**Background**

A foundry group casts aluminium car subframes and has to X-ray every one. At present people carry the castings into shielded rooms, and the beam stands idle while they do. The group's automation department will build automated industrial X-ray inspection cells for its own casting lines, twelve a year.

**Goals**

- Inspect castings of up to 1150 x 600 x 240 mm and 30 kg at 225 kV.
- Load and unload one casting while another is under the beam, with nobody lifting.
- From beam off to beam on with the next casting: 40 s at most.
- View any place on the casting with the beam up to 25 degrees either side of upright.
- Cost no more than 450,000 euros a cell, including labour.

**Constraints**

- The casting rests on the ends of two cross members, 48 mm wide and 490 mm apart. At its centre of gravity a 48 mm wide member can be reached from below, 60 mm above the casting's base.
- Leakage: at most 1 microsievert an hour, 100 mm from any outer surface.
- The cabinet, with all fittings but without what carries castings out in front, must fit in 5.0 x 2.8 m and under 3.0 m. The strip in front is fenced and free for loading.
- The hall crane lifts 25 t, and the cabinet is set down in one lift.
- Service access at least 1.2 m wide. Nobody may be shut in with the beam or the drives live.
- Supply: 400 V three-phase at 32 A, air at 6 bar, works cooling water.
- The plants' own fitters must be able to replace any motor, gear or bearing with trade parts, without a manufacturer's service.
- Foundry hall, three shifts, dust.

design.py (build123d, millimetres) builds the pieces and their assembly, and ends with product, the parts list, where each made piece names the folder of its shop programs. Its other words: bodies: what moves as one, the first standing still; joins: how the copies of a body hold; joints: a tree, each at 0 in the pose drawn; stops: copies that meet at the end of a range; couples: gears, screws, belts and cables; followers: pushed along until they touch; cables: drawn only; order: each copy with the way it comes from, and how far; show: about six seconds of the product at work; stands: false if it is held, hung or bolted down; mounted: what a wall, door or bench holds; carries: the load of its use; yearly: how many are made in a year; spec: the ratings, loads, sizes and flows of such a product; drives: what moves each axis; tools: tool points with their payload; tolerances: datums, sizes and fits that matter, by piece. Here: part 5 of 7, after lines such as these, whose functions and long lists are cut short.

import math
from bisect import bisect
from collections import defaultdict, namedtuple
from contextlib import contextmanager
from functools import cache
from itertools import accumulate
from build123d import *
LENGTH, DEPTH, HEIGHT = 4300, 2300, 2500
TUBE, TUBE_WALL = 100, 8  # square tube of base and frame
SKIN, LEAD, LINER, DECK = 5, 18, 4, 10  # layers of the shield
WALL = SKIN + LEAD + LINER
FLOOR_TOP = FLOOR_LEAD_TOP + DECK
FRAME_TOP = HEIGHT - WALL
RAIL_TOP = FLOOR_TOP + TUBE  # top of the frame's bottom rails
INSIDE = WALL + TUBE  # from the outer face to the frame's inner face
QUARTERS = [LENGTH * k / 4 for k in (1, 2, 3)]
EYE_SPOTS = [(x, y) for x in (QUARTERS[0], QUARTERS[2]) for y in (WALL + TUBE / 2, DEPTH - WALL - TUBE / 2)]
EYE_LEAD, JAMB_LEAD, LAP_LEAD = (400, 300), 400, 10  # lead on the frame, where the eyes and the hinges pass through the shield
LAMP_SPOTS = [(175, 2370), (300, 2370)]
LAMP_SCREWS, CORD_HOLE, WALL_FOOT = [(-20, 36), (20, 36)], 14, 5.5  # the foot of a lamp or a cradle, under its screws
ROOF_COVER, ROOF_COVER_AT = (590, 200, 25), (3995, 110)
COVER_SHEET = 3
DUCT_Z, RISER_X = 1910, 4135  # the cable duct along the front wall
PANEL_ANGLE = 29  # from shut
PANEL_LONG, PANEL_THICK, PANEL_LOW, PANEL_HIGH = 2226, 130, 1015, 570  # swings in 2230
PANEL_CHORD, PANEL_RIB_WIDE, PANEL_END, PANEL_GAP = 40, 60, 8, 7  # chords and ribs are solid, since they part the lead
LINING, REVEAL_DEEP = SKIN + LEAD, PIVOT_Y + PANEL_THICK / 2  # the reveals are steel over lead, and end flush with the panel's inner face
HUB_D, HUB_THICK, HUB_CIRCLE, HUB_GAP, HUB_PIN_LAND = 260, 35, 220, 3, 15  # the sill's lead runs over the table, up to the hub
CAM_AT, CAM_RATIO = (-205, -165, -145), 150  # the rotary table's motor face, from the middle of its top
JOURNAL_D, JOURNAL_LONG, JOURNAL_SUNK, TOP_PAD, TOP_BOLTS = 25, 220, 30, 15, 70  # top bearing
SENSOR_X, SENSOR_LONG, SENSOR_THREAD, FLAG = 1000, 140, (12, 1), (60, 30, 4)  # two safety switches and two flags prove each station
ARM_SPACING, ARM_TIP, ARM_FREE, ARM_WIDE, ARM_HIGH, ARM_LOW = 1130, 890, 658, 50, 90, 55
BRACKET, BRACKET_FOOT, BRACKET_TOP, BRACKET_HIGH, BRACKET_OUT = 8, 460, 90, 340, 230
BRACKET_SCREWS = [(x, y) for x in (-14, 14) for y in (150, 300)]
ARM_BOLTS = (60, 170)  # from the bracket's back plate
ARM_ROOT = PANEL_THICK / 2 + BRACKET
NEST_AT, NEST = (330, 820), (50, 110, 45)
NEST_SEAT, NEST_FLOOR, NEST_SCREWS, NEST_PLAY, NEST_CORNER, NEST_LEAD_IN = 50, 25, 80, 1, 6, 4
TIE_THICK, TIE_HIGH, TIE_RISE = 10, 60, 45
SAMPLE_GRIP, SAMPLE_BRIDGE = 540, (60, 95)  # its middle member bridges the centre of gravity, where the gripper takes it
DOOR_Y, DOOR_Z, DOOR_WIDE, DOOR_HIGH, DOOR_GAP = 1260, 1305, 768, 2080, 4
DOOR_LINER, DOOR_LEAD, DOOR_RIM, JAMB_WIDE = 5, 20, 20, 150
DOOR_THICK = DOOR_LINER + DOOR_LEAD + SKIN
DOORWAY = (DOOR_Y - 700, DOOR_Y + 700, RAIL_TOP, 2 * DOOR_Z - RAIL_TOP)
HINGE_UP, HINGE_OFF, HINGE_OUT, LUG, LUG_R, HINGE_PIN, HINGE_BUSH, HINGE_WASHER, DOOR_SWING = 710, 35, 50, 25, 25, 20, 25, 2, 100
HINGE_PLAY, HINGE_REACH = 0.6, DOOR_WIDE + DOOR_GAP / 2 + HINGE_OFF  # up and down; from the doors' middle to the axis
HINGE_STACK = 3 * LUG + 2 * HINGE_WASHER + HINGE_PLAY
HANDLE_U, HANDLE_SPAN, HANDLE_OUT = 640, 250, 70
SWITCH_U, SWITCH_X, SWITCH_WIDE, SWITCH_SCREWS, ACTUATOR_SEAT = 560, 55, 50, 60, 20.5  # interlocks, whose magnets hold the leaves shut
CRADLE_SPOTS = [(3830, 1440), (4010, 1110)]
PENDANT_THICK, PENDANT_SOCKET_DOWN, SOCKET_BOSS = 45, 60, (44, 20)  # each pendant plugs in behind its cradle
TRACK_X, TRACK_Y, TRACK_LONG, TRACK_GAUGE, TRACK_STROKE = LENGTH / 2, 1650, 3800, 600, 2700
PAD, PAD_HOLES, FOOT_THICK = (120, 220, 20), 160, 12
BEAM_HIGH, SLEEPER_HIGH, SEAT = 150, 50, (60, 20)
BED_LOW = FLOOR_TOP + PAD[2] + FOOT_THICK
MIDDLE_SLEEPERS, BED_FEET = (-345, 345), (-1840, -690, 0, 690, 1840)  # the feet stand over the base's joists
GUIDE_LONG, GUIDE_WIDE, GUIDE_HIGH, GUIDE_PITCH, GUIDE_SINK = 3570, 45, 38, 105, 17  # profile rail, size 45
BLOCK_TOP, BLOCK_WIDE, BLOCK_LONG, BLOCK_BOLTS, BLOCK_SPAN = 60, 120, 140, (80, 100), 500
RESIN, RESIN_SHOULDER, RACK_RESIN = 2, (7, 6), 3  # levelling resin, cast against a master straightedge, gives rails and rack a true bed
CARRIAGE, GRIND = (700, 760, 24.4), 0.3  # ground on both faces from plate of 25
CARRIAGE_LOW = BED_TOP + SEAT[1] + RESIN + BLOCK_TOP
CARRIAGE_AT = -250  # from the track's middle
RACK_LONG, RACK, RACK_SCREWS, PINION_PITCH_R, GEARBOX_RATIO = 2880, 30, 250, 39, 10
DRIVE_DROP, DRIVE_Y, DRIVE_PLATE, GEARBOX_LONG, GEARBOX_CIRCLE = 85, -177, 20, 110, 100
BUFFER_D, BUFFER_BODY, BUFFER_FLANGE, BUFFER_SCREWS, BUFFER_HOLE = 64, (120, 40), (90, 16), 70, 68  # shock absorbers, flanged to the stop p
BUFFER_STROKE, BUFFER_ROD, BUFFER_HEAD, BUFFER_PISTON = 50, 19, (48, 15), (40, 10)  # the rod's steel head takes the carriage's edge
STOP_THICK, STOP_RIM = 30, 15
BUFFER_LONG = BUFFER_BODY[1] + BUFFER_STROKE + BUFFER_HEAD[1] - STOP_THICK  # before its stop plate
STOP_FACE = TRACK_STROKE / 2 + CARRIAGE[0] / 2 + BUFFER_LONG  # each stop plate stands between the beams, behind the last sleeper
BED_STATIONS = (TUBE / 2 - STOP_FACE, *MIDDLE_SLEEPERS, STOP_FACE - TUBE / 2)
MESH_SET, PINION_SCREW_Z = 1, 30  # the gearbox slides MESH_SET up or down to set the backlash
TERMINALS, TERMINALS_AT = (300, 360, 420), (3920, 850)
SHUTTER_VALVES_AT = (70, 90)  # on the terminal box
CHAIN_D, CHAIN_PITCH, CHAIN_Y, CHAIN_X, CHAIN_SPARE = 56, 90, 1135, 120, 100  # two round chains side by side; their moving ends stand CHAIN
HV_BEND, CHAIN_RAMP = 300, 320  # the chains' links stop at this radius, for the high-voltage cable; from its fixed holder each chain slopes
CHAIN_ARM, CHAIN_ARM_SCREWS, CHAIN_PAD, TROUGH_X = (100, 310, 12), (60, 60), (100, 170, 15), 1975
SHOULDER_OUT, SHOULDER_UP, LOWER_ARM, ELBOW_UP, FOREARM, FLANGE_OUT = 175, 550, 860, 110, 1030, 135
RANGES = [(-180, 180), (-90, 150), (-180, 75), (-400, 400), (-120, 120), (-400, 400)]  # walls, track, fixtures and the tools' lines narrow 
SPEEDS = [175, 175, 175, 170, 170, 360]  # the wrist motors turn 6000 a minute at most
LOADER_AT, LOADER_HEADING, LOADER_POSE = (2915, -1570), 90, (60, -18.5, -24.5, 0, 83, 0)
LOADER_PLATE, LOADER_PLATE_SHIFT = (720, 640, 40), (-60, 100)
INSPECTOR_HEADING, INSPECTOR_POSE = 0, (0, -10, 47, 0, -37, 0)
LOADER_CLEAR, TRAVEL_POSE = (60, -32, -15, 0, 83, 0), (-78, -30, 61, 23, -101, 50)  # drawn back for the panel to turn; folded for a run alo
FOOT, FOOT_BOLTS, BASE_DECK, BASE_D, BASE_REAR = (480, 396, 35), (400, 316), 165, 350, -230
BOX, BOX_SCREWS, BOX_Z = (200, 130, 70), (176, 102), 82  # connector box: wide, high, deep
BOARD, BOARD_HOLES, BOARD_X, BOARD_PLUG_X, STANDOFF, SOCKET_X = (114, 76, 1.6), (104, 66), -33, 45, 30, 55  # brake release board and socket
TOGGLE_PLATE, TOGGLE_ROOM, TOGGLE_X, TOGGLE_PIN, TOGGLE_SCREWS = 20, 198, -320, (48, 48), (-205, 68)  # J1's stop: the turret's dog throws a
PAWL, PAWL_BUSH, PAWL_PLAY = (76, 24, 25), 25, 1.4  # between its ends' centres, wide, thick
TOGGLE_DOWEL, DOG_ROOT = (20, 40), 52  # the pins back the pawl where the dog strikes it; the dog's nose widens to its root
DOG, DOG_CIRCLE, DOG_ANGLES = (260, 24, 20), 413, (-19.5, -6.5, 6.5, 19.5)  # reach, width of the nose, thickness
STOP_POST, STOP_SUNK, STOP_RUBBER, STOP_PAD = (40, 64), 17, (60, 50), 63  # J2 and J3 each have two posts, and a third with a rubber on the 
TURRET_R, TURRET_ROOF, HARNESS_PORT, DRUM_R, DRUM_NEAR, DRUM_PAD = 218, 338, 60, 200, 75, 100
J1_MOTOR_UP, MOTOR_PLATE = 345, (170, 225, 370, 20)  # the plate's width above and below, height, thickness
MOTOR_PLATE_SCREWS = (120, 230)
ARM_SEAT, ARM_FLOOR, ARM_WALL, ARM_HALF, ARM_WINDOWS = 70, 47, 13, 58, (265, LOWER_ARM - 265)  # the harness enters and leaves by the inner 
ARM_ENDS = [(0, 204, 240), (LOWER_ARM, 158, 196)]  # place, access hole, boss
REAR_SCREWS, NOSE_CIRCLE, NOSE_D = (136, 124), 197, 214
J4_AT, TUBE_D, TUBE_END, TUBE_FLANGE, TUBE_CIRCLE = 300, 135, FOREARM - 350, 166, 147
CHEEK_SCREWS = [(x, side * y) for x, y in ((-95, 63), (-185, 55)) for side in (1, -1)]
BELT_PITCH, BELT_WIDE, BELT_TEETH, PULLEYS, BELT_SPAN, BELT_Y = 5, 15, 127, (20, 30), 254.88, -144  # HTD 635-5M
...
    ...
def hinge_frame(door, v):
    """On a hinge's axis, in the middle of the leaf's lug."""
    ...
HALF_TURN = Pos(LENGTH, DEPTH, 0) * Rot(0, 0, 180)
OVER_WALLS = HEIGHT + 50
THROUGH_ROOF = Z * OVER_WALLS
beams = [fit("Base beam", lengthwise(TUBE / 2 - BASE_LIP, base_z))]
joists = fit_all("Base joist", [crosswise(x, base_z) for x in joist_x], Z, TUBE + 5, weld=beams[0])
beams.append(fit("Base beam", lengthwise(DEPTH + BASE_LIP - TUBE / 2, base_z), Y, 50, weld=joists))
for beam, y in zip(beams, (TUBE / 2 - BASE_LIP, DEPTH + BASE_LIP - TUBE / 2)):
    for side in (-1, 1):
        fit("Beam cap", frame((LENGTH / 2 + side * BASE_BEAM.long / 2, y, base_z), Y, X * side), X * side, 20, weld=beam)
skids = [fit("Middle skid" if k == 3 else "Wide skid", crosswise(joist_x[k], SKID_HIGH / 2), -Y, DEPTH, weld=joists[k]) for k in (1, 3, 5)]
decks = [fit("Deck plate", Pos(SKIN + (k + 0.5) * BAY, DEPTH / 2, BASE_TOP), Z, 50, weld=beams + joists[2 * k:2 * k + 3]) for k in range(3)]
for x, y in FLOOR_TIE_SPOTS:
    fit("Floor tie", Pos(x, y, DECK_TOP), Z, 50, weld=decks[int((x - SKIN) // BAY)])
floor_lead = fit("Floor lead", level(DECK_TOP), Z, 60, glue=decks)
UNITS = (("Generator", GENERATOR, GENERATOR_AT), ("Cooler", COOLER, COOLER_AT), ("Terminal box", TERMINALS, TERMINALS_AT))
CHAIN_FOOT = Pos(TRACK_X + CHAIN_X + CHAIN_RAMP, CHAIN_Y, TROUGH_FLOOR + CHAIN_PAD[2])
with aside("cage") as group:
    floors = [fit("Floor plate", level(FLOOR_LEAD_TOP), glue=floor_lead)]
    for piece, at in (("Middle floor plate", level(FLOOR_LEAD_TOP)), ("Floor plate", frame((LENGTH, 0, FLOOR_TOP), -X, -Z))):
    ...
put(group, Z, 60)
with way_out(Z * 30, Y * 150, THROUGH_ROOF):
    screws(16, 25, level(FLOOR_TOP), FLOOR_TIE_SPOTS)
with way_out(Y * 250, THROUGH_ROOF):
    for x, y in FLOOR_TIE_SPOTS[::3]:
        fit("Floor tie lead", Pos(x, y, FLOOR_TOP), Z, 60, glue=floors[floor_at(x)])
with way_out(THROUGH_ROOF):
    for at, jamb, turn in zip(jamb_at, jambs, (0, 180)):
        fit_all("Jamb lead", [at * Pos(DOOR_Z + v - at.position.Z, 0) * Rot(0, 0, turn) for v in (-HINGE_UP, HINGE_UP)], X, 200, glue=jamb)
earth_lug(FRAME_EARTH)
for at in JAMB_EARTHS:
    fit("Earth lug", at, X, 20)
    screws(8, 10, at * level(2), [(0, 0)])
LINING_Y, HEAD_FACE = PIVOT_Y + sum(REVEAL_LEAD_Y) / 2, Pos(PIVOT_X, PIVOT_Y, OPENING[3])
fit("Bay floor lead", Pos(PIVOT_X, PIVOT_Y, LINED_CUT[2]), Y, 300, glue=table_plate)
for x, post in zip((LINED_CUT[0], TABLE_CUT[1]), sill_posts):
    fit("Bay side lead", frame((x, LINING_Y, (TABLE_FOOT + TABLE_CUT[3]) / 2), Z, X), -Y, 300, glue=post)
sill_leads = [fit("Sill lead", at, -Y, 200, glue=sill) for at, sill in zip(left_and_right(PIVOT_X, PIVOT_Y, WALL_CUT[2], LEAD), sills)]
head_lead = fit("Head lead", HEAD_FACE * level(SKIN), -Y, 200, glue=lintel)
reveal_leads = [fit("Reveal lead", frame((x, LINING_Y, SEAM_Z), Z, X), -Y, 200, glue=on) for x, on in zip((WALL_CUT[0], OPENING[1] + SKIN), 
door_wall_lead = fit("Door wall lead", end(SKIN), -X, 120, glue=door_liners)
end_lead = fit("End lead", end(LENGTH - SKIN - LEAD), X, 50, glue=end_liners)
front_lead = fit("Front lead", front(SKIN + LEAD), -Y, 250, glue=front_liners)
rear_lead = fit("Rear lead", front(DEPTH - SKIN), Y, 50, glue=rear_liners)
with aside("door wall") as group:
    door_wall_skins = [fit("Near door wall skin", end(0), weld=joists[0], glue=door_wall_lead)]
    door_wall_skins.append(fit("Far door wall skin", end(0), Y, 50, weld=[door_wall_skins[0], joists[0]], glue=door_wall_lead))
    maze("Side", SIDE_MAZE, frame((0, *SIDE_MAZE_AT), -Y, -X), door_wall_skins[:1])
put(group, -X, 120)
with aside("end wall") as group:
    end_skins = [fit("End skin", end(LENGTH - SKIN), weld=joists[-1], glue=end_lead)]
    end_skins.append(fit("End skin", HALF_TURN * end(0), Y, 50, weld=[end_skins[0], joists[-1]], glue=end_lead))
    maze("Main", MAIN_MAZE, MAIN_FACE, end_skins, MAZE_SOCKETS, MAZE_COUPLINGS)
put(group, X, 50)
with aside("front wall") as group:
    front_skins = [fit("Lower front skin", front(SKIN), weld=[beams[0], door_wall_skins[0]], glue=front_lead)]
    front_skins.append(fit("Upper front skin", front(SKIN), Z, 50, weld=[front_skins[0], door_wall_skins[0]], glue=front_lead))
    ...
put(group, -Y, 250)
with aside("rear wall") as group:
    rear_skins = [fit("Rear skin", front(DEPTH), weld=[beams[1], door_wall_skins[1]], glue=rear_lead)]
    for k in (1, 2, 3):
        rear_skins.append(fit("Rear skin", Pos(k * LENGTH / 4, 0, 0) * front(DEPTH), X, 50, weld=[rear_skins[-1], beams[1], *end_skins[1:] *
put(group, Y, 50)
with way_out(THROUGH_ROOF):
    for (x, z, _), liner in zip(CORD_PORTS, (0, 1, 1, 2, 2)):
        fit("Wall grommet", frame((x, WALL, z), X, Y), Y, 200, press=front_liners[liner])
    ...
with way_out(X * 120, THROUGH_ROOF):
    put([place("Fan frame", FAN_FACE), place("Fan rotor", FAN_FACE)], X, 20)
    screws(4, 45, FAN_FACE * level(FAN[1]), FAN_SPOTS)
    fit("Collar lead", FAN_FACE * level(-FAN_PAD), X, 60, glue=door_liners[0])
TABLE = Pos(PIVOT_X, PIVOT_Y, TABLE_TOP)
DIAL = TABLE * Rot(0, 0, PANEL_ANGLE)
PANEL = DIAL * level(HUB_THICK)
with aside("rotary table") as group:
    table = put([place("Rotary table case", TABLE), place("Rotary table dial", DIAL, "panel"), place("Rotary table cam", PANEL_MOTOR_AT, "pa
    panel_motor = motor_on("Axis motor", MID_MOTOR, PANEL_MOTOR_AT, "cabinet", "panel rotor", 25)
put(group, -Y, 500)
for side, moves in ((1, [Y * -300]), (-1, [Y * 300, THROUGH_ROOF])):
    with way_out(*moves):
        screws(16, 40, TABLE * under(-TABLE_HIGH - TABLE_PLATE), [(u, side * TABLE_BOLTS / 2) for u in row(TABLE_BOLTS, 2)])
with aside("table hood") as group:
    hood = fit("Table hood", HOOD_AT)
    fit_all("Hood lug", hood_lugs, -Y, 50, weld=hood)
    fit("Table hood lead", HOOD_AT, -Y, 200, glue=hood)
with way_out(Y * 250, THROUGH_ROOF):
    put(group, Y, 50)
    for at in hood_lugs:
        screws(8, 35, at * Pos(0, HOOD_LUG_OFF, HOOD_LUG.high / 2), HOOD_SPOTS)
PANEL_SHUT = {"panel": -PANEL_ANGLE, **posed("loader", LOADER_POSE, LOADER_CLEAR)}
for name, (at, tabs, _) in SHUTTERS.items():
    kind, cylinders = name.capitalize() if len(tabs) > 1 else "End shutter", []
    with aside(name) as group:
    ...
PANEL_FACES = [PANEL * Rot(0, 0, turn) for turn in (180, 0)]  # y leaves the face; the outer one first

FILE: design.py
with aside("panel") as group:
    chord = fit("Bottom chord", PANEL * level(PANEL_CHORD / 2), body="panel")
    fit("Panel hub", DIAL, -Z, 50, "panel", weld=chord)
    ribs = fit_all("Panel rib", [PANEL * frame((x, 0, PANEL_HIGH / 2), Z, -X) for x in row(ARM_SPACING, 2)], Z, 50, "panel", weld=chord)
    top_chord = fit("Top chord", PANEL * level(PANEL_HIGH - PANEL_CHORD / 2), Z, 50, "panel", weld=ribs)
    fit_all("Station flag", [PANEL * Pos(x, 0, PANEL_HIGH) for x in (-SENSOR_X, SENSOR_X)], Z, 20, "panel", weld=top_chord)
    for side in (-1, 1):
        fit("Panel end", PANEL * frame((side * TOP_CHORD.long / 2, 0, PANEL_HIGH / 2), Y, X * side), PANEL_FACES[1].x_axis.direction * side, 50, "panel",
            weld=[chord, top_chord])
    face_at = [face * frame((0, PANEL_THICK / 2, 0), X, -Y) for face in PANEL_FACES]
    first_face = fit("Panel face", face_at[0], -out(face_at[0]), 50, "panel", weld=[chord, top_chord])
    for piece, x in (("Middle panel lead", 0), *(("Outer panel lead", side * (TOP_CHORD.long - OUTER_BAY) / 2) for side in (-1, 1))):
        fit(piece, face_at[0] * Pos(x, PANEL_HIGH / 2, SKIN), out(face_at[0]), 150, "panel", glue=first_face)
    fit("Panel face", face_at[1], -out(face_at[1]), 50, "panel", weld=[chord, top_chord])
put(group, -Y, 1200)
PANEL_WAYS = [(PANEL_FACES[0].y_axis.direction * 450,), (PANEL_FACES[1].y_axis.direction * 450, THROUGH_ROOF)]
for side, moves in zip((-1, 1), PANEL_WAYS):
    with way_out(*moves):
        fit_all("Pull dowel", [DIAL * Pos(*p, HUB_PIN_LAND - 28) for p in HUB_PINS if p[1] * side > 0], Z, 70, "panel", press=table[1])
        screws(12, 55, PANEL, [p for p in HUB_SPOTS if p[1] * side > 0], "panel")
with way_out(Y * 250, THROUGH_ROOF):
    fit("Journal", PANEL * level(PANEL_HIGH - JOURNAL_SUNK), Z, JOURNAL_LONG + 20, "panel")
    ring_at = BEARING_FACE * Rot(0, 0, -90)
    put([place("Top bearing housing", BEARING_FACE), place("Top bearing ring", ring_at, "panel")], Z, 60)
    set_screw(6, 6, ring_at, RING_SCREW_Z, 2 * JOURNAL_R, "panel")
    fit_all("Proximity switch", [HEAD_FACE * Pos(x, 0, 0) for x in (-SENSOR_X, SENSOR_X)], Z, SENSOR_LONG)
    fit_all("Switch nut", [HEAD_FACE * Pos(x, 0, LINING + TUBE) for x in (-SENSOR_X, SENSOR_X)], Z, 30)
journal_screw = PANEL * frame((0, -JOURNAL_R - 16, JOURNAL_SCREW_Z), X, -Y)
fit("Setscrew M10x16", journal_screw, out(journal_screw), 450, "panel")
with way_out(Z * 40, Y * 250, THROUGH_ROOF):
    screws(10, 25, BEARING_FACE * level(14), corners(TOP_BOLTS, TOP_BOLTS))


def fixture(face):
    """Two braced arms, their tie bar and four nests."""
    outward, nests = face.y_axis.direction, []
    for x in row(ARM_SPACING, 2):
        back_at = face * frame((x, ARM_ROOT, BRACKET_LOW), X, -Y)
        with aside(f"bracket {len(places['Bracket back']) + 1}") as group:
            back = fit("Bracket back", back_at, body="panel")
            shelf = fit("Bracket shelf", face * Pos(x, ARM_ROOT, BRACKET_LOW), outward, 50, "panel", weld=back)
            for u in (-ARM_WIDE / 2 - BRACKET, ARM_WIDE / 2):
                fit("Bracket gusset", face * frame((x + u, ARM_ROOT, ARM_LOW), Y, X), Z, 400, "panel", weld=[back, shelf])
        put(group, outward, 50)
        screws(10, 25, back_at * under(), [(u, -v) for u, v in BRACKET_SCREWS], "panel")
        fit("Support arm", face * frame((x, ARM_ROOT + SUPPORT_ARM_LONG / 2, ARM_LOW + ARM_HIGH / 2), Y, Z), outward, 300, "panel")
        bolts(10, 80, ARM_WIDE + 2 * BRACKET, face * frame((x + ARM_WIDE / 2 + BRACKET, ARM_ROOT, ARM_LOW + ARM_HIGH / 2), Y, X), [(u, 0) for u in ARM_BOLTS], "panel")
        for y in NEST_AT:
            nest_at = face * Pos(x, y, ARM_LOW + ARM_HIGH)
            nests.append(fit("Nest", nest_at * Rot(0, 0, 180 * (x < 0)), Z, 50, "panel"))
            fit_all("Washer M6", [nest_at * Pos(0, v, NEST[2]) for v in row(NEST_SCREWS, 2)], Z, 5, "panel")
            screws(6, 60, nest_at * level(NEST[2] + WASHER), [(0, v) for v in row(NEST_SCREWS, 2)], "panel")
    tie_at = face * frame((0, ARM_TIP, ARM_LOW + ARM_HIGH / 2), -X, Y)
    fit("Tie bar", tie_at, outward, 50, "panel")
    screws(6, 20, tie_at * level(TIE_THICK), corners(ARM_SPACING, TIE_SCREWS), "panel")
    return nests


SAMPLE_LOW, SAMPLE_LIFT = ARM_LOW + ARM_HIGH + NEST_FLOOR, 100
with way_out(*PANEL_WAYS[0]):
    fixtures = [fixture(PANEL_FACES[0])]
fit("Sample casting", PANEL_FACES[0] * level(SAMPLE_LOW), Z, 60, "outer part")
with way_out(*PANEL_WAYS[1]):
    fixtures.append(fixture(PANEL_FACES[1]))
    fit("Sample casting", PANEL_FACES[1] * level(SAMPLE_LOW), Z, 60, "panel", rests=fixtures[1])
hinge("panel", "cabinet", "panel", TABLE, [-PANEL_ANGLE, 180 - PANEL_ANGLE], after=posed("loader", LOADER_POSE, LOADER_CLEAR))
couples.append({"follows": "panel rotor", "drive": "panel", "ratio": CAM_RATIO, "between": [table[2], table[1]], "unit": True})
drive("panel", panel_motor, 600, 1500, 80)
slide("outer part", "panel", "outer part", PANEL_FACES[0] * Pos(0, SAMPLE_GRIP, SAMPLE_LOW), Z, [0, SAMPLE_LIFT], comes_out=True, holds_by="load")

# ---- Track
BED = Pos(TRACK_X, TRACK_Y, BED_LOW)
CARRIAGE_TOP = Pos(TRACK_X + CARRIAGE_AT, TRACK_Y, CARRIAGE_LOW + CARRIAGE[2])
RACK_AT = Pos(TRACK_X, TRACK_Y - (TRACK_GAUGE - TUBE - RACK) / 2 + RACK_RESIN, RACK_Z)
GEARBOX_AT = CARRIAGE_TOP * frame((0, DRIVE_Y, -CARRIAGE[2] - DRIVE_DROP), X, -Y)
TRACK_MOTOR_AT = GEARBOX_AT * level(-GEARBOX_LONG) * Rot(0, 0, 90)
with aside("track") as group:
    members = [fit("Rack beam", BED * Pos(0, -TRACK_GAUGE / 2, BEAM_HIGH / 2))]
    sleepers = fit_all("Sleeper", [BED * frame((x, 0, SLEEPER_HIGH / 2), Y, Z) for x in BED_STATIONS], Y, 50, weld=members[0])
    stop_at = [BED * frame((side * (STOP_FACE + STOP_THICK), 0, 0), Y * -side, X * -side) for side in (-1, 1)]
    stop_plates = [fit("Stop plate", at, -out(at), 150, weld=[members[0], sleeper]) for at, sleeper in zip(stop_at, (sleepers[0], sleepers[-1]))]
    members.append(fit("Track beam", BED * Pos(0, TRACK_GAUGE / 2, BEAM_HIGH / 2), Y, 50, weld=sleepers + stop_plates))
    seats = []
    for member, y in zip(members, row(TRACK_GAUGE, 2)):
        fit_all("Bed foot", [BED * Pos(x, y, -FOOT_THICK) for x in BED_FEET], -Z, 30, weld=member)
        seats.append(fit("Rail seat", BED * Pos(0, y, BEAM_HIGH + SEAT[1] / 2), Z, 30, weld=member))
    buffers = []
    for name, at in zip(("left buffer", "right buffer"), (at * Pos(0, STOP_HIGH) for at in stop_at)):
        absorber = put([place("Track buffer", at), place("Buffer rod", at, name)], -out(at), STOP_THICK + BUFFER_LONG + 5)
        screws(10, 40, at * under(-BUFFER_FLANGE[1]), BUFFER_SPOTS)
        slide(name, "cabinet", name, at, -out(at), [0, BUFFER_STROKE])
        stops.extend({"joint": name, "at": travel, "between": absorber[::-1]} for travel in (0, BUFFER_STROKE))
        buffers.append(absorber[1])
    pour("Rack bed", RACK_AT * frame((0, -RACK / 2 - RACK_RESIN, 0), X, Y), members[0])
    rack = fit("Rack", RACK_AT, Y, 50)
    with way_out(Y * 30, Z * 300):
        screws(8, 35, RACK_AT * frame((0, RACK / 2 - 9, 0), X, Y), RACK_SPOTS)
    for seat, y in zip(seats, row(TRACK_GAUGE, 2)):
        rail_at = BED * Pos(0, y, BEAM_HIGH + SEAT[1] + RESIN)
        pour("Rail bed", rail_at * level(-RESIN), seat)
        fit("Profile rail", rail_at, Z, 50)
        screws(12, 40, rail_at * level(GUIDE_HIGH - GUIDE_SINK), GUIDE_SPOTS)
        for x in row(BLOCK_SPAN, 2):
            fit("Rail block", rail_at * Pos(CARRIAGE_AT + x, 0, 0), X, GUIDE_LONG / 2 - CARRIAGE_AT - x + BLOCK_LONG, "carriage")
    with aside("carriage") as carriage_group:
        carriage = fit("Carriage plate", CARRIAGE_TOP * level(-CARRIAGE[2]), body="carriage")
        fit("Drive bracket", GEARBOX_AT, -Z, 30, "carriage")
        screws(10, 30, CARRIAGE_TOP * level(-DRIVE_SUNK), DRIVE_SPOTS, "carriage")
        gearbox = put([place("Gearbox case", GEARBOX_AT, "carriage"), place("Gearbox output", GEARBOX_AT, "track pinion"),
                       place("Gearbox input", TRACK_MOTOR_AT * level(GEARBOX_LONG), "track rotor")], Y, 70)
        fit_all("Washer M8", [GEARBOX_AT * Pos(u, v, DRIVE_PLATE) for u, v in ring(GEARBOX_CIRCLE, 4)], -Y, 5, "carriage")
        screws(8, 35, GEARBOX_AT * level(DRIVE_PLATE + WASHER), ring(GEARBOX_CIRCLE, 4), "carriage")
        track_pinion = fit("Rack pinion", GEARBOX_AT, -Y, 60, "track pinion")
        set_screw(8, 12, GEARBOX_AT, PINION_SCREW_Z, GEARBOX_SHAFT.shaft, "track pinion")
        track_motor = motor_on("Axis motor", MID_MOTOR, TRACK_MOTOR_AT, "carriage", "track rotor", 25)
    put(carriage_group, Z, 250)
    screws(12, 45, CARRIAGE_TOP, BLOCK_SCREWS, "carriage")
put(group, Z, OVER_WALLS)
for x, aside_by in zip(BED_FEET, (-100, -100, 250, 100, 100)):
    for _, v in PAD_SPOTS:
        with way_out(Z * 30, Y * v, X * aside_by, THROUGH_ROOF):
            screws(16, 30, BED * Pos(x, v), [(0, y) for y in row(TRACK_GAUGE, 2)])
slide("track", "cabinet", "carriage", Pos(TRACK_X + CARRIAGE_AT, TRACK_Y, CARRIAGE_LOW), X, [-TRACK_STROKE / 2 - CARRIAGE_AT, TRACK_STROKE / 2 - CARRIAGE_AT],
      after={**PANEL_SHUT, **posed("inspector", INSPECTOR_POSE, TRAVEL_POSE)})
stops += [{"joint": "track", "at": at, "between": [carriage, buffer]} for at, buffer in zip(joints[-1]["range"], buffers)]
hinge("track pinion", "carriage", "track pinion", GEARBOX_AT)
couples.append({"follows": "track pinion", "drive": "track", "ratio": -math.degrees(1 / PINION_PITCH_R), "between": [track_pinion, rack], "unit": True})
couples.append({"follows": "track rotor", "drive": "track pinion", "ratio": GEARBOX_RATIO, "between": [gearbox[2], gearbox[1]], "unit": True})
drive("track", track_motor, 2700, 7000, 1000)
for piece, size, at in UNITS:
    fit(piece, Pos(*at, FLOOR_TOP + PAD[2]), Z, OVER_WALLS)
    screws(16, 30, Pos(*at, BED_LOW), unit_feet(size))
SHUTTER_VALVES = Pos(*TERMINALS_AT, FLOOR_TOP + PAD[2] + TERMINALS[2]) * Pos(*SHUTTER_VALVES_AT)
with way_out(THROUGH_ROOF):
    fit("Valve block", SHUTTER_VALVES, Z, 30)
    screws(6, 25, SHUTTER_VALVES * level(15), VALVE_SPOTS)

for post in (*jamb_at, SERVICE_STUD):
    with way_out(out(post) * 160, THROUGH_ROOF):
        for piece, at, where in (("Stop station", post * STOP_AT, STOP_SPOTS), ("Beacon", post * BEACON_AT, BEACON_SPOTS)):
            fit(piece, at, out(at), 20)
            screws(5, 16, at * level(8), where)
for y in row(CHAIN_PITCH, 2):
    hose_holder(CHAIN_FOOT * Pos(0, y), 22, "cabinet", Z * 50, X * 100)


# ---- The two arms
def link_frames(foot, pose):
    """Base, turret, lower arm, arm housing, forearm, tilt body and flange."""
    steps = [Rot(0, 0, pose[0]), Pos(SHOULDER_OUT, 0, SHOULDER_UP) * Rot(0, pose[1], 0), level(LOWER_ARM) * Rot(0, pose[2], 0),
             Pos(FOREARM, 0, ELBOW_UP) * Rot(pose[3], 0, 0), Rot(0, pose[4], 0), Rot(pose[5], 0, 0)]
    return list(accumulate(steps, lambda at, step: at * step, initial=foot))


def six_axis_arm(name, foot, pose, stands_on):
    """Builds one arm aside; gives its group, the frames of its links and the names of their bodies."""
    at = link_frames(foot, pose)
    link = [stands_on] + [f"{name} {part}" for part in ("turret", "lower arm", "arm housing", "forearm", "tilt body", "flange")]
    holder, mover = (1, 1, 3, 3, 4, 5), (0, 2, 2, 4, 5, 6)  # the links of each reducer's case and carrier
    case_at = [at[h] * c for h, c in zip(holder, CASE_AT)]
    carrier_at = [at[m] * c for m, c in zip(mover, CARRIER_AT)]
    motor_at = [at[h] * m for h, m in zip(holder, MOTOR_AT)]
    rotor = [f"{name} J{k + 1} rotor" for k in range(6)]
    feed = [f"{name} J{k + 1} input" if k in (0, 3, 4) else rotor[k] for k in range(6)]
    reducer, motor = {}, {}

    def fit_reducer(k, way):
        input_at = case_at[k] * Rot(0, 0, {0: 180 / J1_STAGE.wheel, 1: 90}.get(k, 0))
        reducer[k] = [place(f"J{k + 1} reducer {part}", where, body) for part, where, body in
                      (("case", case_at[k], link[holder[k]]), ("carrier", carrier_at[k], link[mover[k]]), ("input", input_at, feed[k]))]
        put(reducer[k], out(case_at[k]) * way if way else None, 2 * REDUCERS[k].long)

    def case_screws(k, long):
        r = REDUCERS[k]
        screws(r.case_screws.size, long, case_at[k] * (under(-r.back) if k == 4 else level(-r.front)), spots(r.case_screws), link[holder[k]])

    def carrier_screws(k, long, seat=0):
        r = REDUCERS[k]
        screws(r.out_screws.size, long, carrier_at[k] * (under(r.out_screws.size + 2 - r.long) if r.through else level(seat)), spots(r.out_screws), link[mover[k]])

    def geared_motor(k, kind, stage, span, long, o_ring):
        """A motor gets its pinion on the bench, and goes into its seat with it."""
        servo = SERVOS[k]
        fit("O-ring {}x{}".format(*o_ring), motor_at[k] * level(o_ring_groove(*o_ring)[2] / 2), -out(motor_at[k]), 20, link[holder[k]])
        motor[k] = [place(kind, motor_at[k], link[holder[k]]), place(kind + " rotor", motor_at[k], rotor[k])]
        with aside(f"{name} J{k + 1} motor") as group:
            put(motor[k])
            gear = fit(f"J{k + 1} pinion", motor_at[k], out(motor_at[k]), servo.reach, rotor[k])
            set_screw(*stage.set_screw, motor_at[k], sum(span[:2]) / 2, servo.shaft, rotor[k])
        put(group, -out(motor_at[k]), 90)
        screws(servo.screw, long, motor_at[k] * under(-servo.lip), ring(servo.circle, 4), link[holder[k]])
        hinge(rotor[k], link[holder[k]], rotor[k], motor_at[k])
        return gear

    def centre_tube(k):
        fit(f"J{k + 1} centre tube", carrier_at[k], out(case_at[k]), 150, link[mover[k]], press=reducer[k][1])

    def stop_post(face, body):
        post = fit("Stop post", face, out(face), 30, body)
        screws(16, 70, face * level(STOP_POST[1] - STOP_SUNK), [(0, 0)], body)
        return post

    def grease_ports(where, faces, plug, body):
        for piece, face in zip((plug, "Grease nipple"), faces):
            fit(piece, where * face, out(where * face), 30, body)

    def cover(piece, face, size, long, where, body, seat=8, at=None):
        fit(piece, at or face, out(face), 160, body)
        screws(size, long, face * level(seat), where, body)

    with aside(f"{name} tilt body") as tilt:
        fit("J6 motor plate", case_at[5], body=link[5])
        motor[5] = motor_on("Wrist motor", SMALL_MOTOR, motor_at[5], link[5], rotor[5], 16)
        fit("Tilt body", at[5], -out(case_at[5]), 170, link[5])
        fit_reducer(5, 1)
        case_screws(5, 60)
        flange = fit("Tool flange", carrier_at[5], out(case_at[5]), 20, link[6])
        carrier_screws(5, 18, TOOL_THICK - 7)
        cover("Wrist cap", at[5] * TILT_REAR, 4, 16, ring(CAP_CIRCLE, 4), link[5])
    with aside(f"{name} forearm") as forearm:
        fork = fit("Wrist fork", at[4], body=link[4])
        put(tilt, out(case_at[3]), 300)
        fit_reducer(4, -1)
        case_screws(4, 25)
        carrier_screws(4, 70)
        bearing_at = at[4] * CABLE_FACE * level(-WRIST_BEARING[2])
        bearing = put([place("Wrist bearing outer ring", bearing_at, link[4], press=fork), place("Wrist bearing inner ring", bearing_at, link[5])], out(bearing_at), 20)
        fit("Wrist stub", at[5] * STUB_FACE, out(bearing_at), 50, link[5], press=bearing[1])
        screws(5, 50, at[5] * STUB_FACE * level(STUB_LONG + 3), ring(STUB_CIRCLE, 4), link[5])
        with aside(f"{name} J5 motor") as group:
            fit("J5 motor plate", motor_at[4], body=link[4])
            motor[4] = motor_on("Wrist motor", SMALL_MOTOR, motor_at[4], link[4], rotor[4], 14)
            small = fit("Motor pulley", motor_at[4], out(motor_at[4]), 40, rotor[4])
            set_screw(4, 5, motor_at[4], MOTOR_PULLEY_Z, SMALL_MOTOR.shaft, rotor[4])
        fit_all("Motor spacer", [motor_at[4] * Pos(u, v, -J5_SPACER) for u, v in ring(J5_PLATE_CIRCLE, 4, 0)], out(motor_at[4]), 30, link[4])
        put(group, out(motor_at[4]), 170)
        screws(5, 45, motor_at[4] * level(J5_PLATE[1]), ring(J5_PLATE_CIRCLE, 4, 0), link[4])
        large = fit("Reducer pulley", case_at[4], out(motor_at[4]), 40, feed[4])
        set_screw(4, 10, case_at[4], J5_PULLEY_Z, J5.shaft, feed[4])
        belt = place("Wrist belt", at[4] * frame((0, BELT_Y, 0), X, Y), link[4])
        benches[-1].append({"put": [belt], "in_place": "wound"})  # it is endless, and is slipped over the pulleys before the motor plate is drawn back
        cover("Belt cover", at[4] * BELT_FACE, 4, 16, CHEEK_SCREWS, link[4])
        cover("Cable cover", at[4] * CABLE_FACE, 4, 16, CHEEK_SCREWS, link[4])
        fit("Wrist ring", carrier_at[3] * level(TUBE_LONG), -out(case_at[3]), 20, link[4])
        fit("Forearm tube", carrier_at[3], -out(case_at[3]), 30, link[4])
        screws_from_the_side(8, 30, carrier_at[3] * under(TUBE_LONG - TUBE_LIP), ring(TUBE_CIRCLE, 8), link[4], 60)
        with aside(f"{name} J4 reducer") as group:
            fit_reducer(3, 0)
            centre_tube(3)
        put(group, -out(case_at[3]), 30)
        carrier_screws(3, 80)
    with aside(f"{name} gear case") as nose:
        gear_case = fit("Gear case", case_at[3], body=link[3])
        fit("J4 seal", case_at[3] * level(J4_SEAL_LOW), out(case_at[3]), 100, link[3], press=gear_case)
        j4_pinion = geared_motor(3, "Wrist motor", J4_STAGE, J4_PINION, 16, J4_O_RING)
    with aside(f"{name} upper arm") as upper_arm:
        fit("Arm housing", at[3], body=link[3])
        put(nose, out(case_at[3]), 180)
        screws(6, 25, case_at[3] * level(NOSE_SEAT + 12), ring(NOSE_CIRCLE, 10), link[3])
        grease_ports(case_at[3], NOSE_GREASE_FACES, "Small plug", link[3])
        posts = {2: [stop_post(at[3] * face, link[3]) for face in ELBOW_STOPS][::-1]}
        fit_reducer(2, 1)
        case_screws(2, 45)
        with way_out(-out(case_at[2]) * 200):
            motor[2] = motor_on("Elbow motor", MID_MOTOR, motor_at[2], link[3], rotor[2], 25)
        cover("Large cap", at[3] * ACCESS_FACE, 5, 10, CAP_SPOTS[0], link[3], COVER_SHEET)
        put(forearm, out(case_at[3]), 140)
        screws_from_the_side(6, 45, case_at[3] * level(-J4.front), spots(J4.case_screws), link[3], 60)
        cover("Rear cover", at[3] * REAR_FACE, 5, 20, corners(*REAR_SCREWS), link[3], at=at[3])
    with aside(f"{name} turret") as turret_group:
        turret = fit("Turret", at[1], body=link[1])
        fit("J1 seal", at[1] * under(J1_SEAL_TOP), -Z, 130, link[1], press=turret)
        fit_reducer(0, 1)
        case_screws(0, 55)
        centre_tube(0)
        dog = fit("Turret dog", at[1] * under(TURRET_LOW), -Z, 70, link[1])
        screws(10, 40, at[1] * under(TURRET_LOW - DOG[2]), DOG_SPOTS, link[1])
        grease_ports(at[1], GREASE_FACES, "Large plug", link[1])
        with way_out(at[1].y_axis.direction * -300):
            fit("Harness grommet", at[1] * level(TURRET_ROOF), Z, 12, link[1], press=turret)
        j1_pinion = geared_motor(0, "Turret motor", J1_STAGE, J1_PINION, 30, J1_O_RING)
        fit_reducer(1, 1)
        case_screws(1, 55)
        pad = at[1] * PAD_FACE
        posts[1] = [stop_post(at[1] * face, link[1]) for face in SHOULDER_STOPS]
        fit_all("Large plug", [pad * Pos(u, v) for u, v in DRUM_PLUGS], out(pad), 30, link[1])
        dowels(10, 28, pad, PLATE_PINS, 13, link[1], turret)
        cover("Motor plate", pad, 10, 35, corners(*MOTOR_PLATE_SCREWS), link[1], MOTOR_PLATE[3])
        motor[1] = motor_on("Shoulder motor", BIG_MOTOR, motor_at[1], link[1], rotor[1], 35)
    with aside(name) as whole:
        fit("Arm base", foot, body=stands_on)
        box = foot * BOX_FACE
        fit_all("Standoff", [box * Pos(u, v) for u, v in BOARD_SPOTS], out(box), 20, stands_on)
        cover("Brake board", box * Pos(BOARD_X, 0, STANDOFF), 3, 6, corners(*BOARD_HOLES), stands_on, BOARD[2])
        with aside(f"{name} connector box") as group:
            fit("Connector box", box, body=stands_on)
            fit("Harness socket", box * Pos(SOCKET_X, 0, BOX[2]), out(box), 30, stands_on)
            fit("Socket nut", box * Pos(SOCKET_X, 0, BOX[2] - 10), -out(box), 20, stands_on)
        put(group, out(box), 50)
        screws(5, 16, box * level(8), corners(*BOX_SCREWS), stands_on)
        toggle_top, pawl_body = foot * BASE_TOP_FACE * level(TOGGLE_PLATE), f"{name} pawl"
        pivot = toggle_top * Pos(TOGGLE_X, 0)
        toggle = fit("Toggle plate", foot * BASE_TOP_FACE, Z, 30, stands_on)
        screws(12, 25, toggle_top * level(-TOGGLE_SUNK), TOGGLE_SPOTS, stands_on)
        pins = dowels(*TOGGLE_DOWEL, toggle_top, TOGGLE_PINS, TOGGLE_PLATE, stands_on, toggle)
        pawl = fit("Toggle pawl", pivot * level(PAWL_PLAY / 2), Z, 40, pawl_body)
        fit("Toggle bush", pivot, Z, 40, stands_on)
        screws(12, 45, pivot * level(BUSH_NECK + 4), [(0, 0)], stands_on)
        put(turret_group, Z, 50)
        carrier_screws(0, 55, BASE_DECK - BASE_UNDER)
        lower_arm = at[2] * LOWER_ARM_AT
        with aside(f"{name} lower arm") as group:
            casting = fit("Lower arm", lower_arm, body=link[2])
            fit_all("Harness grommet", [lower_arm * Pos(x, 0, ARM_HALF + 1) for x in ARM_WINDOWS], out(lower_arm), 20, link[2], press=casting)
            rubbers = {}
            for k, face in enumerate(ARM_STOPS, 1):
                post = stop_post(lower_arm * face, link[2])
                rubbers[k] = fit("Stop rubber", lower_arm * face * level(STOP_POST[1] - STOP_RUBBER[1] - 4), out(lower_arm), 70, link[2], press=post)
        put(group, out(case_at[1]), 50)
        carrier_screws(1, 50, ARM_SEAT - ARM_FLOOR)
        put(upper_arm, -out(case_at[2]), 50)
        carrier_screws(2, 45, ARM_SEAT - ARM_FLOOR)
        for piece, (x, *_), where in zip(("Large cap", "Small cap"), ARM_ENDS, CAP_SPOTS):
            cover(piece, lower_arm * Pos(x, 0, 0) * under(ARM_BACK), 5, 10, where, link[2], COVER_SHEET)

    axes = [at[0], at[2] * SIDEWAYS, at[3] * SIDEWAYS, case_at[3], at[5] * SIDEWAYS, case_at[5]]
    stage = {0: (J1_STAGE.wheel / J1_STAGE.pinion, j1_pinion), 3: (J4_STAGE.wheel / J4_STAGE.pinion, j4_pinion)}
    for k, (r, servo) in enumerate(zip(REDUCERS, SERVOS)):
        joint, ratio = f"{name} J{k + 1}", r.ratio
        hinge(joint, link[k], link[k + 1], axes[k], [limit - pose[k] for limit in RANGES[k]])
        couples.append({"follows": feed[k], "drive": joint, "ratio": r.ratio, "between": [reducer[k][2], reducer[k][1]], "unit": True})
        if feed[k] != rotor[k]:
            hinge(feed[k], link[holder[k]], feed[k], case_at[k] * (under() if k == 4 else level(0)))
        if k in stage:
            ratio *= stage[k][0]
            couples.append({"follows": rotor[k], "drive": feed[k], "ratio": -stage[k][0], "between": [stage[k][1], reducer[k][2]]})
        if k == 4:
            ratio *= PULLEYS[1] / PULLEYS[0]
            couples.append({"follows": rotor[k], "drive": feed[k], "between": [small, large], "belt": belt})
        rated = min(r.rated, GEAR_EFFICIENCY * ratio * servo.torque)
        drive(joint, motor[k], rated, 2 * rated, SPEEDS[k])
        if k in posts:
            stops.extend({"joint": joint, "at": limit - pose[k], "between": [rubbers[k], post]} for limit, post in zip(RANGES[k], posts[k]))
    hinge(pawl_body, stands_on, pawl_body, pivot, [-PAWL_THROW, PAWL_THROW])  # thrown over, it stops J1 a degree past either end of its range
    stops.extend({"joint": pawl_body, "at": side * PAWL_THROW, "between": [pawl, pin]} for side, pin in zip((1, -1), pins))
    followers.append({"joint": pawl_body, "between": [pawl, dog], "pushed": True})
    return whole, at, link, flange, motor_at


GEAR_EFFICIENCY = 0.85


def on_flange(piece, seat, thick, long, body, flange):
    """A tool's first plate, centred by a ring, clocked by a pin and screwed to the flange."""
    fit("Tool ring", seat, out(seat), 20, body)
    dowels(8, 20, seat, TOOL_PIN, 10, body, flange)
    name = fit(piece, seat, out(seat), 30, body) if piece else None
    if piece:
        screws(8, long, seat * level(thick), TOOL_SPOTS, body)
    return name


# ---- Inspection arm with its C-frame
INSPECTOR_FOOT = CARRIAGE_TOP * Rot(0, 0, INSPECTOR_HEADING)
dowels(12, 36, CARRIAGE_TOP, FOOT_PINS, FOOT_PIN_SUNK, "carriage", carriage)
group, inspector, inspector_links, flange, inspector_motors = six_axis_arm("inspector", INSPECTOR_FOOT, INSPECTOR_POSE, "carriage")
put(group, Z, OVER_WALLS)
screws_from_the_side(20, 60, INSPECTOR_FOOT * level(FOOT[2]), corners(*FOOT_BOLTS), "carriage", 380, THROUGH_ROOF)
CHAIN_ARM_TOP, CHAIN_RISE = CARRIAGE_TOP * CHAIN_ARM_AT * level(CHAIN_ARM[2]), CHAIN_POST.long + CHAIN_PAD[2]
CHAIN_HEAD = CHAIN_ARM_TOP * level(CHAIN_RISE)
with aside("chain bracket") as group:
    chain_arm = fit("Chain arm", CHAIN_ARM_TOP * level(-CHAIN_ARM[2]), body="carriage")
    chain_post = fit("Chain post", CHAIN_ARM_TOP * upright(0, 0, 0, CHAIN_POST), Z, 30, "carriage", weld=chain_arm)
    fit("Chain pad", CHAIN_HEAD * level(-CHAIN_PAD[2]), Z, 30, "carriage", weld=chain_post)
with way_out(Y * -300, X * 1000, THROUGH_ROOF):
    put(group, Z, 30)
with way_out(Z * 20, X * 1000, THROUGH_ROOF):
    screws(8, 25, CHAIN_ARM_TOP, CHAIN_ARM_SPOTS, "carriage")
for y in row(CHAIN_PITCH, 2):
    hose_holder(CHAIN_HEAD * Pos(0, y), 20, "carriage", Z * 50, X * 1000)
C_FRAME, tool = inspector[6] * Pos(FLANGE_OUT, 0, 0), inspector_links[6]
TOOL_SEAT = frame((0, 0, 0), Z, X)
HOLDERS = [(inspector_links[2], inspector[2] * LOWER_ARM_AT * ARM_HOLDER), (inspector_links[3], inspector[3] * HOUSING_HOLDER), (tool, C_FRAME * TOOL_SEAT * ADAPTER_HOLDER)]
for link, at in HOLDERS[:2]:
    hose_holder(at, 22, link)
ahead, above, beside = C_FRAME.x_axis.direction, out(C_FRAME), C_FRAME.y_axis.direction
with way_out(ahead * 20, THROUGH_ROOF):
    on_flange("Frame adapter", C_FRAME * TOOL_SEAT, ADAPTER[2] - 9, 25, tool, flange)
hose_holder(HOLDERS[2][1], 22, tool, ahead * 200)
FOCUS_Z = LEG_Z - PROFILE / 2 - SADDLE_HIGH
FOCUS = C_FRAME * Pos(BEAM_OUT, 0, FOCUS_Z)
with aside("C-frame") as group:
    fit("Spine", C_FRAME * Pos(SPINE_X, 0, 0) * TOOL_SEAT, body=tool)
    for side, leg in ((1, "Tube leg"), (-1, "Detector leg")):
        fit(leg, C_FRAME * Pos(LEG_X, 0, side * LEG_Z), ahead, 50, tool)
        corner = C_FRAME * frame((SPINE_X, 0, side * LEG_Z), X, -Y * side)
        for z in (PROFILE / 2, -PROFILE / 2 - CORNER_THICK):
            fit("Corner plate", corner * level(z), out(corner) * math.copysign(1, z), 20, tool)
        bolts(8, 110, PROFILE + 2 * CORNER_THICK, corner * level(PROFILE / 2 + CORNER_THICK), CORNER_BOLTS, tool)
    saddle_at = [FOCUS * frame((x - BEAM_OUT - SADDLE_THICK / 2, 0, 0), Y, X) for x in SADDLE_X]
    saddles = fit_all("Saddle", saddle_at, -above, 30, tool)
    with way_out(above * PROFILE):
        screws(8, 22, C_FRAME * level(SPINE / 2 - PROFILE + SLOT_FLOOR), [(x, v) for x in SADDLE_X for v in SLOTS], tool)
    xray = fit("X-ray tube", FOCUS, -above, 100, tool, clamp=saddles)
    fit_all("Saddle cap", saddle_at, -above, 100, tool, clamp=xray)
    for at in saddle_at:
        screws(8, 45, at * frame((0, -CAP_EAR, SADDLE_THICK / 2), X, -Y), CAP_SCREWS, tool)
    fit("Collimator", FOCUS * WINDOW_FACE, -above, 30, tool)
    screws_from_the_side(4, 16, FOCUS * WINDOW_FACE * level(8), ring(WINDOW_CIRCLE, 4), tool, 250)
    TRAY = C_FRAME * Pos(BEAM_OUT, 0, PROFILE / 2 - LEG_Z)
    fit("Detector tray", TRAY, above, 30, tool)
    detector = fit("Detector", TRAY * level(COVER_SHEET), above, 60, tool)
    with way_out(-above * PROFILE):
        screws(8, 25, TRAY * under(-SLOT_FLOOR), corners(*DETECTOR_SCREWS), tool)
with way_out(THROUGH_ROOF):
    put(group, ahead, 30)
with way_out(ahead * PROFILE, beside * 250, THROUGH_ROOF):
    screws(8, 25, C_FRAME * TOOL_SEAT * level(ADAPTER[2] + SLOT_FLOOR), SPINE_BOLTS, tool)
tools.append({"on": detector, "at": tuple((TRAY * level(COVER_SHEET + DETECTOR[2] - 1)).position), "payload_kg": 0})

with way_out(THROUGH_ROOF):
    fit("Cable duct", Pos(LENGTH / 2, INSIDE + DUCT.wide / 2, DUCT_Z), Y, 30, weld=front_studs)

# ---- Roof
with aside("roof") as group:
    liners = [fit("Middle roof liner", Pos(LENGTH / 2, DEPTH / 2, FRAME_TOP))]
    liners += [fit("Outer roof liner", turn * level(FRAME_TOP), way, 50, weld=liners[0]) for turn, way in ((Location(), -X), (HALF_TURN, X))]
    roof_beams = [fit("Cross rail", crosswise(x, top_z), -Z, 50, weld=liner) for x, liner in zip(QUARTERS, (liners[1], liners[0], liners[2]))]
put(group, Z, 200)
joins.extend([beam, rail, "weld"] for beam in roof_beams for rail in top_rails)
for k, (x, y) in enumerate(EYE_SPOTS):
    with way_out(Y * (DOOR_Y - 450 - y), -X * LENGTH):  # through the doorway
        fit(("Front eye lead", "Rear eye lead")[k % 2], Pos(x, y, FRAME_TOP - TUBE - LAP_LEAD) * Rot(0, 0, 180 * k), -Z, 110, glue=top_rails[k % 2])
roof_lead = fit("Roof lead", level(FRAME_TOP + LINER), Z, 80, glue=liners)
with aside("roof skin") as group:
    skins = [fit("Middle roof skin", Pos(LENGTH / 2, DEPTH / 2, HEIGHT - SKIN), weld=[front_skins[1], *rear_skins[1:3]], glue=roof_lead)]
    skins += [fit("Outer roof skin", turn * level(HEIGHT - SKIN), way, 50, weld=[skins[0], *walls], glue=roof_lead)
              for turn, way, walls in ((Location(), -X, [front_skins[1], rear_skins[0], *door_wall_skins]), (HALF_TURN, X, [front_skins[2], rear_skins[3], *end_skins]))]
    fit("Roof cover", Pos(*ROOF_COVER_AT, HEIGHT) * under(ROOF_COVER[2]), Z, 30, weld=skins[2])
put(group, Z, 60)
fit_all("Lifting eye", [Pos(x, y, HEIGHT) for x, y in EYE_SPOTS], Z, 70)

# ---- Doors and their interlocks
for (u, v), face in [((u, v), face) for u in (-SWITCH_OFF, SWITCH_OFF) for v, face in ((RAIL_TOP, level), (DOORWAY[3], under))]:
    at = crosswise(SWITCH_X, 0, DOOR_Y + u) * face(v)
    fit("Interlock switch", at, out(at), 30)
    screws(5, 35, at * level(28), [(u, 0) for u in row(SWITCH_SCREWS, 2)])
for on, face in ((threshold, level(RAIL_TOP)), (header, under(DOORWAY[3]))):
    with way_out(-X * 150):
        fit("Threshold lead", crosswise(WALL + 1.5 * TUBE_WALL + LEAD / 2, 0, DOOR_Y) * face, out(face), 10, glue=on)
for k in (1, 0):
    door, name = DOOR_FRAMES[k], ("near door", "far door")[k]
    with aside(name) as group:
        liner = fit("Door liner", door, body=name)
        earth_stud(DOOR_EARTHS[k], liner, name)
        rim = fit("Door rim", door * level(DOOR_LINER), -X, 30, name, weld=liner)
        if k:
            astragal_at = door * frame((DOOR_WIDE + DOOR_GAP / 2, 0, -ASTRAGAL.high / 2), Y, Z)
            astragal = fit("Astragal", astragal_at, X, 30, name, weld=liner)
            fit("Astragal lead", astragal_at * under(-ASTRAGAL.high / 2), X, 30, name, glue=astragal)
        fit("Door lead", door * level(DOOR_LINER), -X, 30, name, glue=liner)
        skin = fit("Door skin", door * level(DOOR_LINER + DOOR_LEAD), -X, 30, name, weld=rim)
        lugs = fit_all("Door lug", [hinge_frame(door, v) * level(-LUG / 2) for v in (-HINGE_UP, HINGE_UP)], -X, 30, name, weld=skin)
        for lug, v in zip(lugs, (-HINGE_UP, HINGE_UP)):
            fit("Hinge bush", hinge_frame(door, v) * level(-LUG / 2), Z, 40, name, press=lug)
        fit("Door handle", door * Pos(HANDLE_U, 0, DOOR_THICK), -X, 30, name)
        screws(8, 45, door * under(), [port[:2] for port in HANDLE_PORTS], name)
        fit_all("Handle lead", [door * under() * Pos(u, v) for u, v, _ in HANDLE_PORTS], X, 30, name, glue=liner)
        for v in (-ACTUATOR_V, ACTUATOR_V):
            at = door * Pos(SWITCH_U, v, 0) * under()
            fit("Interlock actuator", at, X, 30, name)
            screws(4, 25, at * level(ACTUATOR_SEAT), [(u, 0) for u in row(SWITCH_SCREWS, 2)], name)
        earth_lug(DOOR_EARTHS[k], name)
    put(group, -X, 150)
    for v in (-HINGE_UP, HINGE_UP):
        axis = Pos(hinge_frame(door, v).position)
        fit_all("Hinge washer", [axis * level(z - HINGE_WASHER / 2) for z in row(LUG + HINGE_WASHER + HINGE_PLAY / 2, 2)], -X, 60)
        fit("Hinge pin", axis * level(HINGE_STACK / 2), Z, 100)
        fit_all("Setscrew M6x16", [axis * frame((-HINGE_PIN_R - 16, 0, z), Y, -X) for z in row(HINGE_STACK - LUG, 2)], -X, 30)
    hinge(name, "cabinet", name, hinge_frame(door, HINGE_UP), [0, DOOR_SWING], holds_by="hand", **({"after": {"near door": 90}} if k else {}))
    stops += [{"joint": name, "at": 0, "between": [liner, door_wall_skins[k]]}, {"joint": name, "at": DOOR_SWING, "between": [lugs[1], door_wall_skins[k]]}]

# ---- Lamps and pendants
for x, z in LAMP_SPOTS:
    at = front(0) * Pos(x, z, 0)
    put([place("Lamp base", at), place("Lamp dome", at)], -Y, 30)
    screws(4, 10, at * level(WALL_FOOT), LAMP_SCREWS)
for (x, z), kind in zip(CRADLE_SPOTS, ("Operator", "Teach")):
    at = front(0) * Pos(x, z, 0)
    with aside(f"{kind} cradle") as group:
        cradle = fit("Pendant cradle", at)
        fit("Pendant socket", at * Pos(0, -PENDANT_SOCKET_DOWN, SOCKET_BOSS[1]), -Y, 15)
        fit("Coupling nut", at * Pos(0, -PENDANT_SOCKET_DOWN, SOCKET_BOSS[1] - PRINT_WALL - 3), Y, 30)
    put(group, -Y, 30)
    screws(4, 10, at * level(WALL_FOOT), CRADLE_FIXINGS)
    at = at * CRADLE_FACE
    pendant = place(f"{kind} pendant", at, rests=cradle)
    with way_out(out(at) * 150):
        put([pendant, place(f"{kind} screen", at, glue=pendant)], at.y_axis.direction, 20)

# ---- Loading arm with its gripper
LOADER_FOOT = Pos(*LOADER_AT, LOADER_PLATE[2]) * Rot(0, 0, LOADER_HEADING)
loader_plate = fit("Loader plate", LOADER_FOOT * level(-LOADER_PLATE[2]), Z, 50)
dowels(12, 36, LOADER_FOOT, FOOT_PINS, FOOT_PIN_SUNK, "cabinet", loader_plate)
group, loader, loader_links, flange, loader_motors = six_axis_arm("loader", LOADER_FOOT, LOADER_POSE, "cabinet")
put(group, Z, 50)
screws_from_the_side(20, 70, LOADER_FOOT * level(FOOT[2]), corners(*FOOT_BOLTS), "cabinet", 300)
GRIPPER, tool = loader[6] * Pos(FLANGE_OUT, 0, 0), loader_links[6]
ahead, above, beside = GRIPPER.x_axis.direction, out(GRIPPER), GRIPPER.y_axis.direction
GRIPPER_UNDER = GRIPPER * under(GRIP_SIDE[4][1])
on_flange(None, GRIPPER * TOOL_SEAT, 0, 0, tool, flange)
with aside("gripper") as group:
    root = fit("Gripper plate", GRIPPER * TOOL_SEAT, body=tool)
    sides = fit_all("Gripper side", [GRIPPER * frame((0, y, 0), X, -Y) for y in (GRIP_WIDE / 2, GRIP_SHEET - GRIP_WIDE / 2)], ahead, 30, tool, weld=root)
    fit("Gripper pad", GRIPPER * level(GRIP_SIDE[4][1]), -above, 30, tool, weld=sides)
    for (x0, z0), (x1, z1) in zip(GRIP_SIDE[:2], GRIP_SIDE[1:]):
        fit("Gripper strap", GRIPPER * Pos(x0, 0, z0) * Rot(0, math.degrees(math.atan2(z0 - z1, x1 - x0)), 0) * Pos(1, 0, -GRIP_SHEET), above, 30, tool, weld=sides)
    fit("Valve block", GRIPPER_UNDER * Pos(VALVE_X, 0, 0), -above, 30, tool)
    screws(6, 25, GRIPPER_UNDER * Pos(VALVE_X, 0, 15), VALVE_SPOTS, tool)
    CHUCK_FACE = GRIPPER_UNDER * Pos(CHUCK_X, 0, CHUCK[2])
    jaw_at = [CHUCK_FACE * Pos(0, side * JAW_OUT, 0) for side in (1, -1)]
    chuck = put([place("Gripper body", CHUCK_FACE * level(-CHUCK[2]), tool), *(place("Gripper jaw", at, f"jaw {k + 1}") for k, at in enumerate(jaw_at))], -above, 30)
    screws(8, 85, CHUCK_FACE, CHUCK_SPOTS, tool)
    fingers = []
    for k, (at, side) in enumerate(zip(jaw_at, (1, -1))):
        middle = at * level(JAW[2] / 2 + 3)
        finger_at = middle * frame((0, -side * (JAW[1] + FINGER_THICK) / 2 + FINGER_THICK / 2, 0), X, -Y)
        fingers.append(fit("Finger", finger_at, -above, 60, f"jaw {k + 1}"))
        fit("Finger toe", finger_at * level(-FINGER_TOE[1] if k else FINGER_THICK), -above, 30, f"jaw {k + 1}", weld=fingers[k])
        with way_out(ahead * 150):
            fit("Finger pad", finger_at * level(-FINGER_PAD if k else FINGER_THICK), beside * side, 5, f"jaw {k + 1}", glue=fingers[k])
        screws(8, 45, middle * frame((0, side * JAW[1] / 2, 0), X, Y * side), FINGER_SPOTS, f"jaw {k + 1}")
        slide(f"jaw {k + 1}", tool, f"jaw {k + 1}", at, at.y_axis.direction * -side, [0, JAW_STROKE])
        drive(f"jaw {k + 1}", [chuck[0], chuck[k + 1]], 1100, 1100, 100, False)
    PIN_FACE = GRIPPER * Pos(GRIP_PLATE / 2, 0, PIN_Z)
    fit("Pin shelf", PIN_FACE * level(-GRIP_PAD), above, 30, tool, weld=root)
    pin = put([place("Pin cylinder", PIN_FACE, tool), place("Pin rod", PIN_FACE, "locating pin")], above, 30)
    for side in (-1, 1):
        with way_out(beside * side * 80):
            screws(8, 22, PIN_FACE * under(-GRIP_PAD), [(u, -side * PIN_SCREWS[1] / 2) for u in row(PIN_SCREWS[0], 2)], tool)
    slide("locating pin", tool, "locating pin", PIN_FACE, above, [-PIN_STROKE, 0])
    drive("locating pin", pin, 750, 750, 200, False)
put(group, ahead, 30)
screws(8, 30, GRIPPER * TOOL_SEAT * level(GRIP_PLATE), TOOL_SPOTS, tool)
tools.append({"on": fingers[0], "at": tuple((CHUCK_FACE * Pos(70, JAW_OUT - JAW[1] / 2 - FINGER_THICK, 120)).position), "payload_kg": 30})


# ================================================================ Cables and hoses
#
# Supply     400 V three-phase, 32 A, from the control cabinet (left out), which holds the main switch, the fuses, the servo drives and the safety controller.
#            Four sockets under the main maze take the supply (d 20), the inspection arm's harness (d 25), track and panel (d 16), and signals and safety bus (d 12)
#            to the terminal box; three couplings take cooling water in and out and air at 6 bar. The loading arm has its own socket.
#            24 V, 20 A, in the control cabinet: the fourteen brakes alone, 8.8 A.
#            24 V, 20 A, in the terminal box: door magnets 2 A, beacons 1.5 A, pendants 1 A, detector 1 A, lamps, fan, valves and switches 1.5 A; 7 A in all.
#            225 kV, 8 mA, from the generator to the tube; coolant from the cooler to the tube and back.
# Motors     Each has one hybrid cable (phases, earth, 24 V brake, encoder) to its servo drive.
#            Peak currents: J1 25 A, J2 40 A (d 11); J3, panel and track 20 A (d 9); J4 to J6 5 A (d 7).
#            Those of an arm end at its socket; the inspection arm's go on in an energy chain to the terminal box.
# Brakes     The brake cores also reach the board in the connector box, whose six buttons release them by hand.
# Tools      One line (d 7) an arm: 24 V and data for the detector; 24 V and bus for the gripper's valves and position switches. An air hose (d 6) feeds the valves.
# Shutters   Three valves on the terminal box feed the six cylinders, two hoses (d 6) each.
# Earth      The supply's earth goes from the terminal box to a stud on the frame, and on by a strap to each door leaf; the skins are welded to the base;
#            the arms have theirs in the harness.
# Stopping   Three stop buttons inside, one on each pendant and two interlocks a door leaf run in two channels to safe inputs in the terminal box.
#            Any of them drops the drives' and the generator's contactors. A stop or release button inside also cuts the door magnets, so the leaves can be pushed open.
# Beam       A second circuit drops the generator's two contactors alone. It closes only with both station switches and all six shutter switches made, both lamps
#            drawing current, the cell signed as searched, the key switch on, and after the beacons have flashed and sounded for 20 seconds.
#            The panel turns only with the shutters open.
# The cables' clips and the fence round the loading arm are left out

cables = []
Station = namedtuple("Station", "body at way")
WORLD = Location()


def run(body, at, radius, *points):
    """A way from point to point in the frame at, with its corners rounded."""
    points = [Plane(at).from_local_coords(p) for p in points]
    ways = [(b - a).normalized() for a, b in zip(points, points[1:])]
    stations = [Station(body, points[0], ways[0])]
    for corner, before, after in zip(points[1:], ways, ways[1:]):
        cut = radius * math.tan(math.radians(before.get_angle(after)) / 2)
        stations += [Station(body, corner - before * cut, before), Station(body, corner + after * cut, after)]
    return stations + [Station(body, points[-1], ways[-1])]


def carried(body, at, *points):
    """Corners of a way, given in the frame at, that move with this body."""
    return [(body, Plane(at).from_local_coords(p)) for p in points]


def wide_run(*bends):
    """A way through these corners, each rounded by a true arc of HV_BEND with a station every 15 degrees."""
    ways = [(b - a).normalized() for (_, a), (_, b) in zip(bends, bends[1:])]
    stations = [Station(*bends[0], ways[0])]
    for (body, corner), before, after in zip(bends[1:], ways, ways[1:]):
        angle, normal = before.get_angle(after), before.cross(after).normalized()
        centre, steps = corner + (normal.cross(before) - before * math.tan(math.radians(angle) / 2)) * HV_BEND, math.ceil(angle / 15)
        for way in (before.rotate(Axis((0, 0, 0), normal), angle * k / steps) for k in range(steps + 1)):
            stations.append(Station(body, centre - normal.cross(way) * HV_BEND, way))
    return stations + [Station(*bends[-1], ways[-1])]


def into(body, plug, lead=10):
    """The end of a cable in a plug whose z points out."""
    return run(body, plug, 0, (0, 0, lead), (0, 0, 0))


def lane(stations, radius, angle):
    """The same way, moved sideways to a place in the bundle."""
    side, last, moved = Plane((0, 0, 0), z_dir=stations[0].way).from_local_coords((*polar(radius, angle), 0)), stations[0].way, []
    for s in stations:
        side, last = side - (last + s.way) * (side.dot(s.way) / (1 + last.dot(s.way))), s.way
        moved.append(s._replace(at=s.at + side))
    return moved


def cable(d, stations, finish="black rubber"):
    kept = [s for s, after in zip(stations, stations[1:]) if (after.at - s.at).length > 2] + stations[-1:]
    cables.append({"d": d, "finish": finish, "through": [[s.body, [round(v, 1) for v in s.at], [round(v, 3) for v in s.way]] for s in kept]})


HARNESS_LANE, HARNESS = 12, "#d8d8d6 rubber"
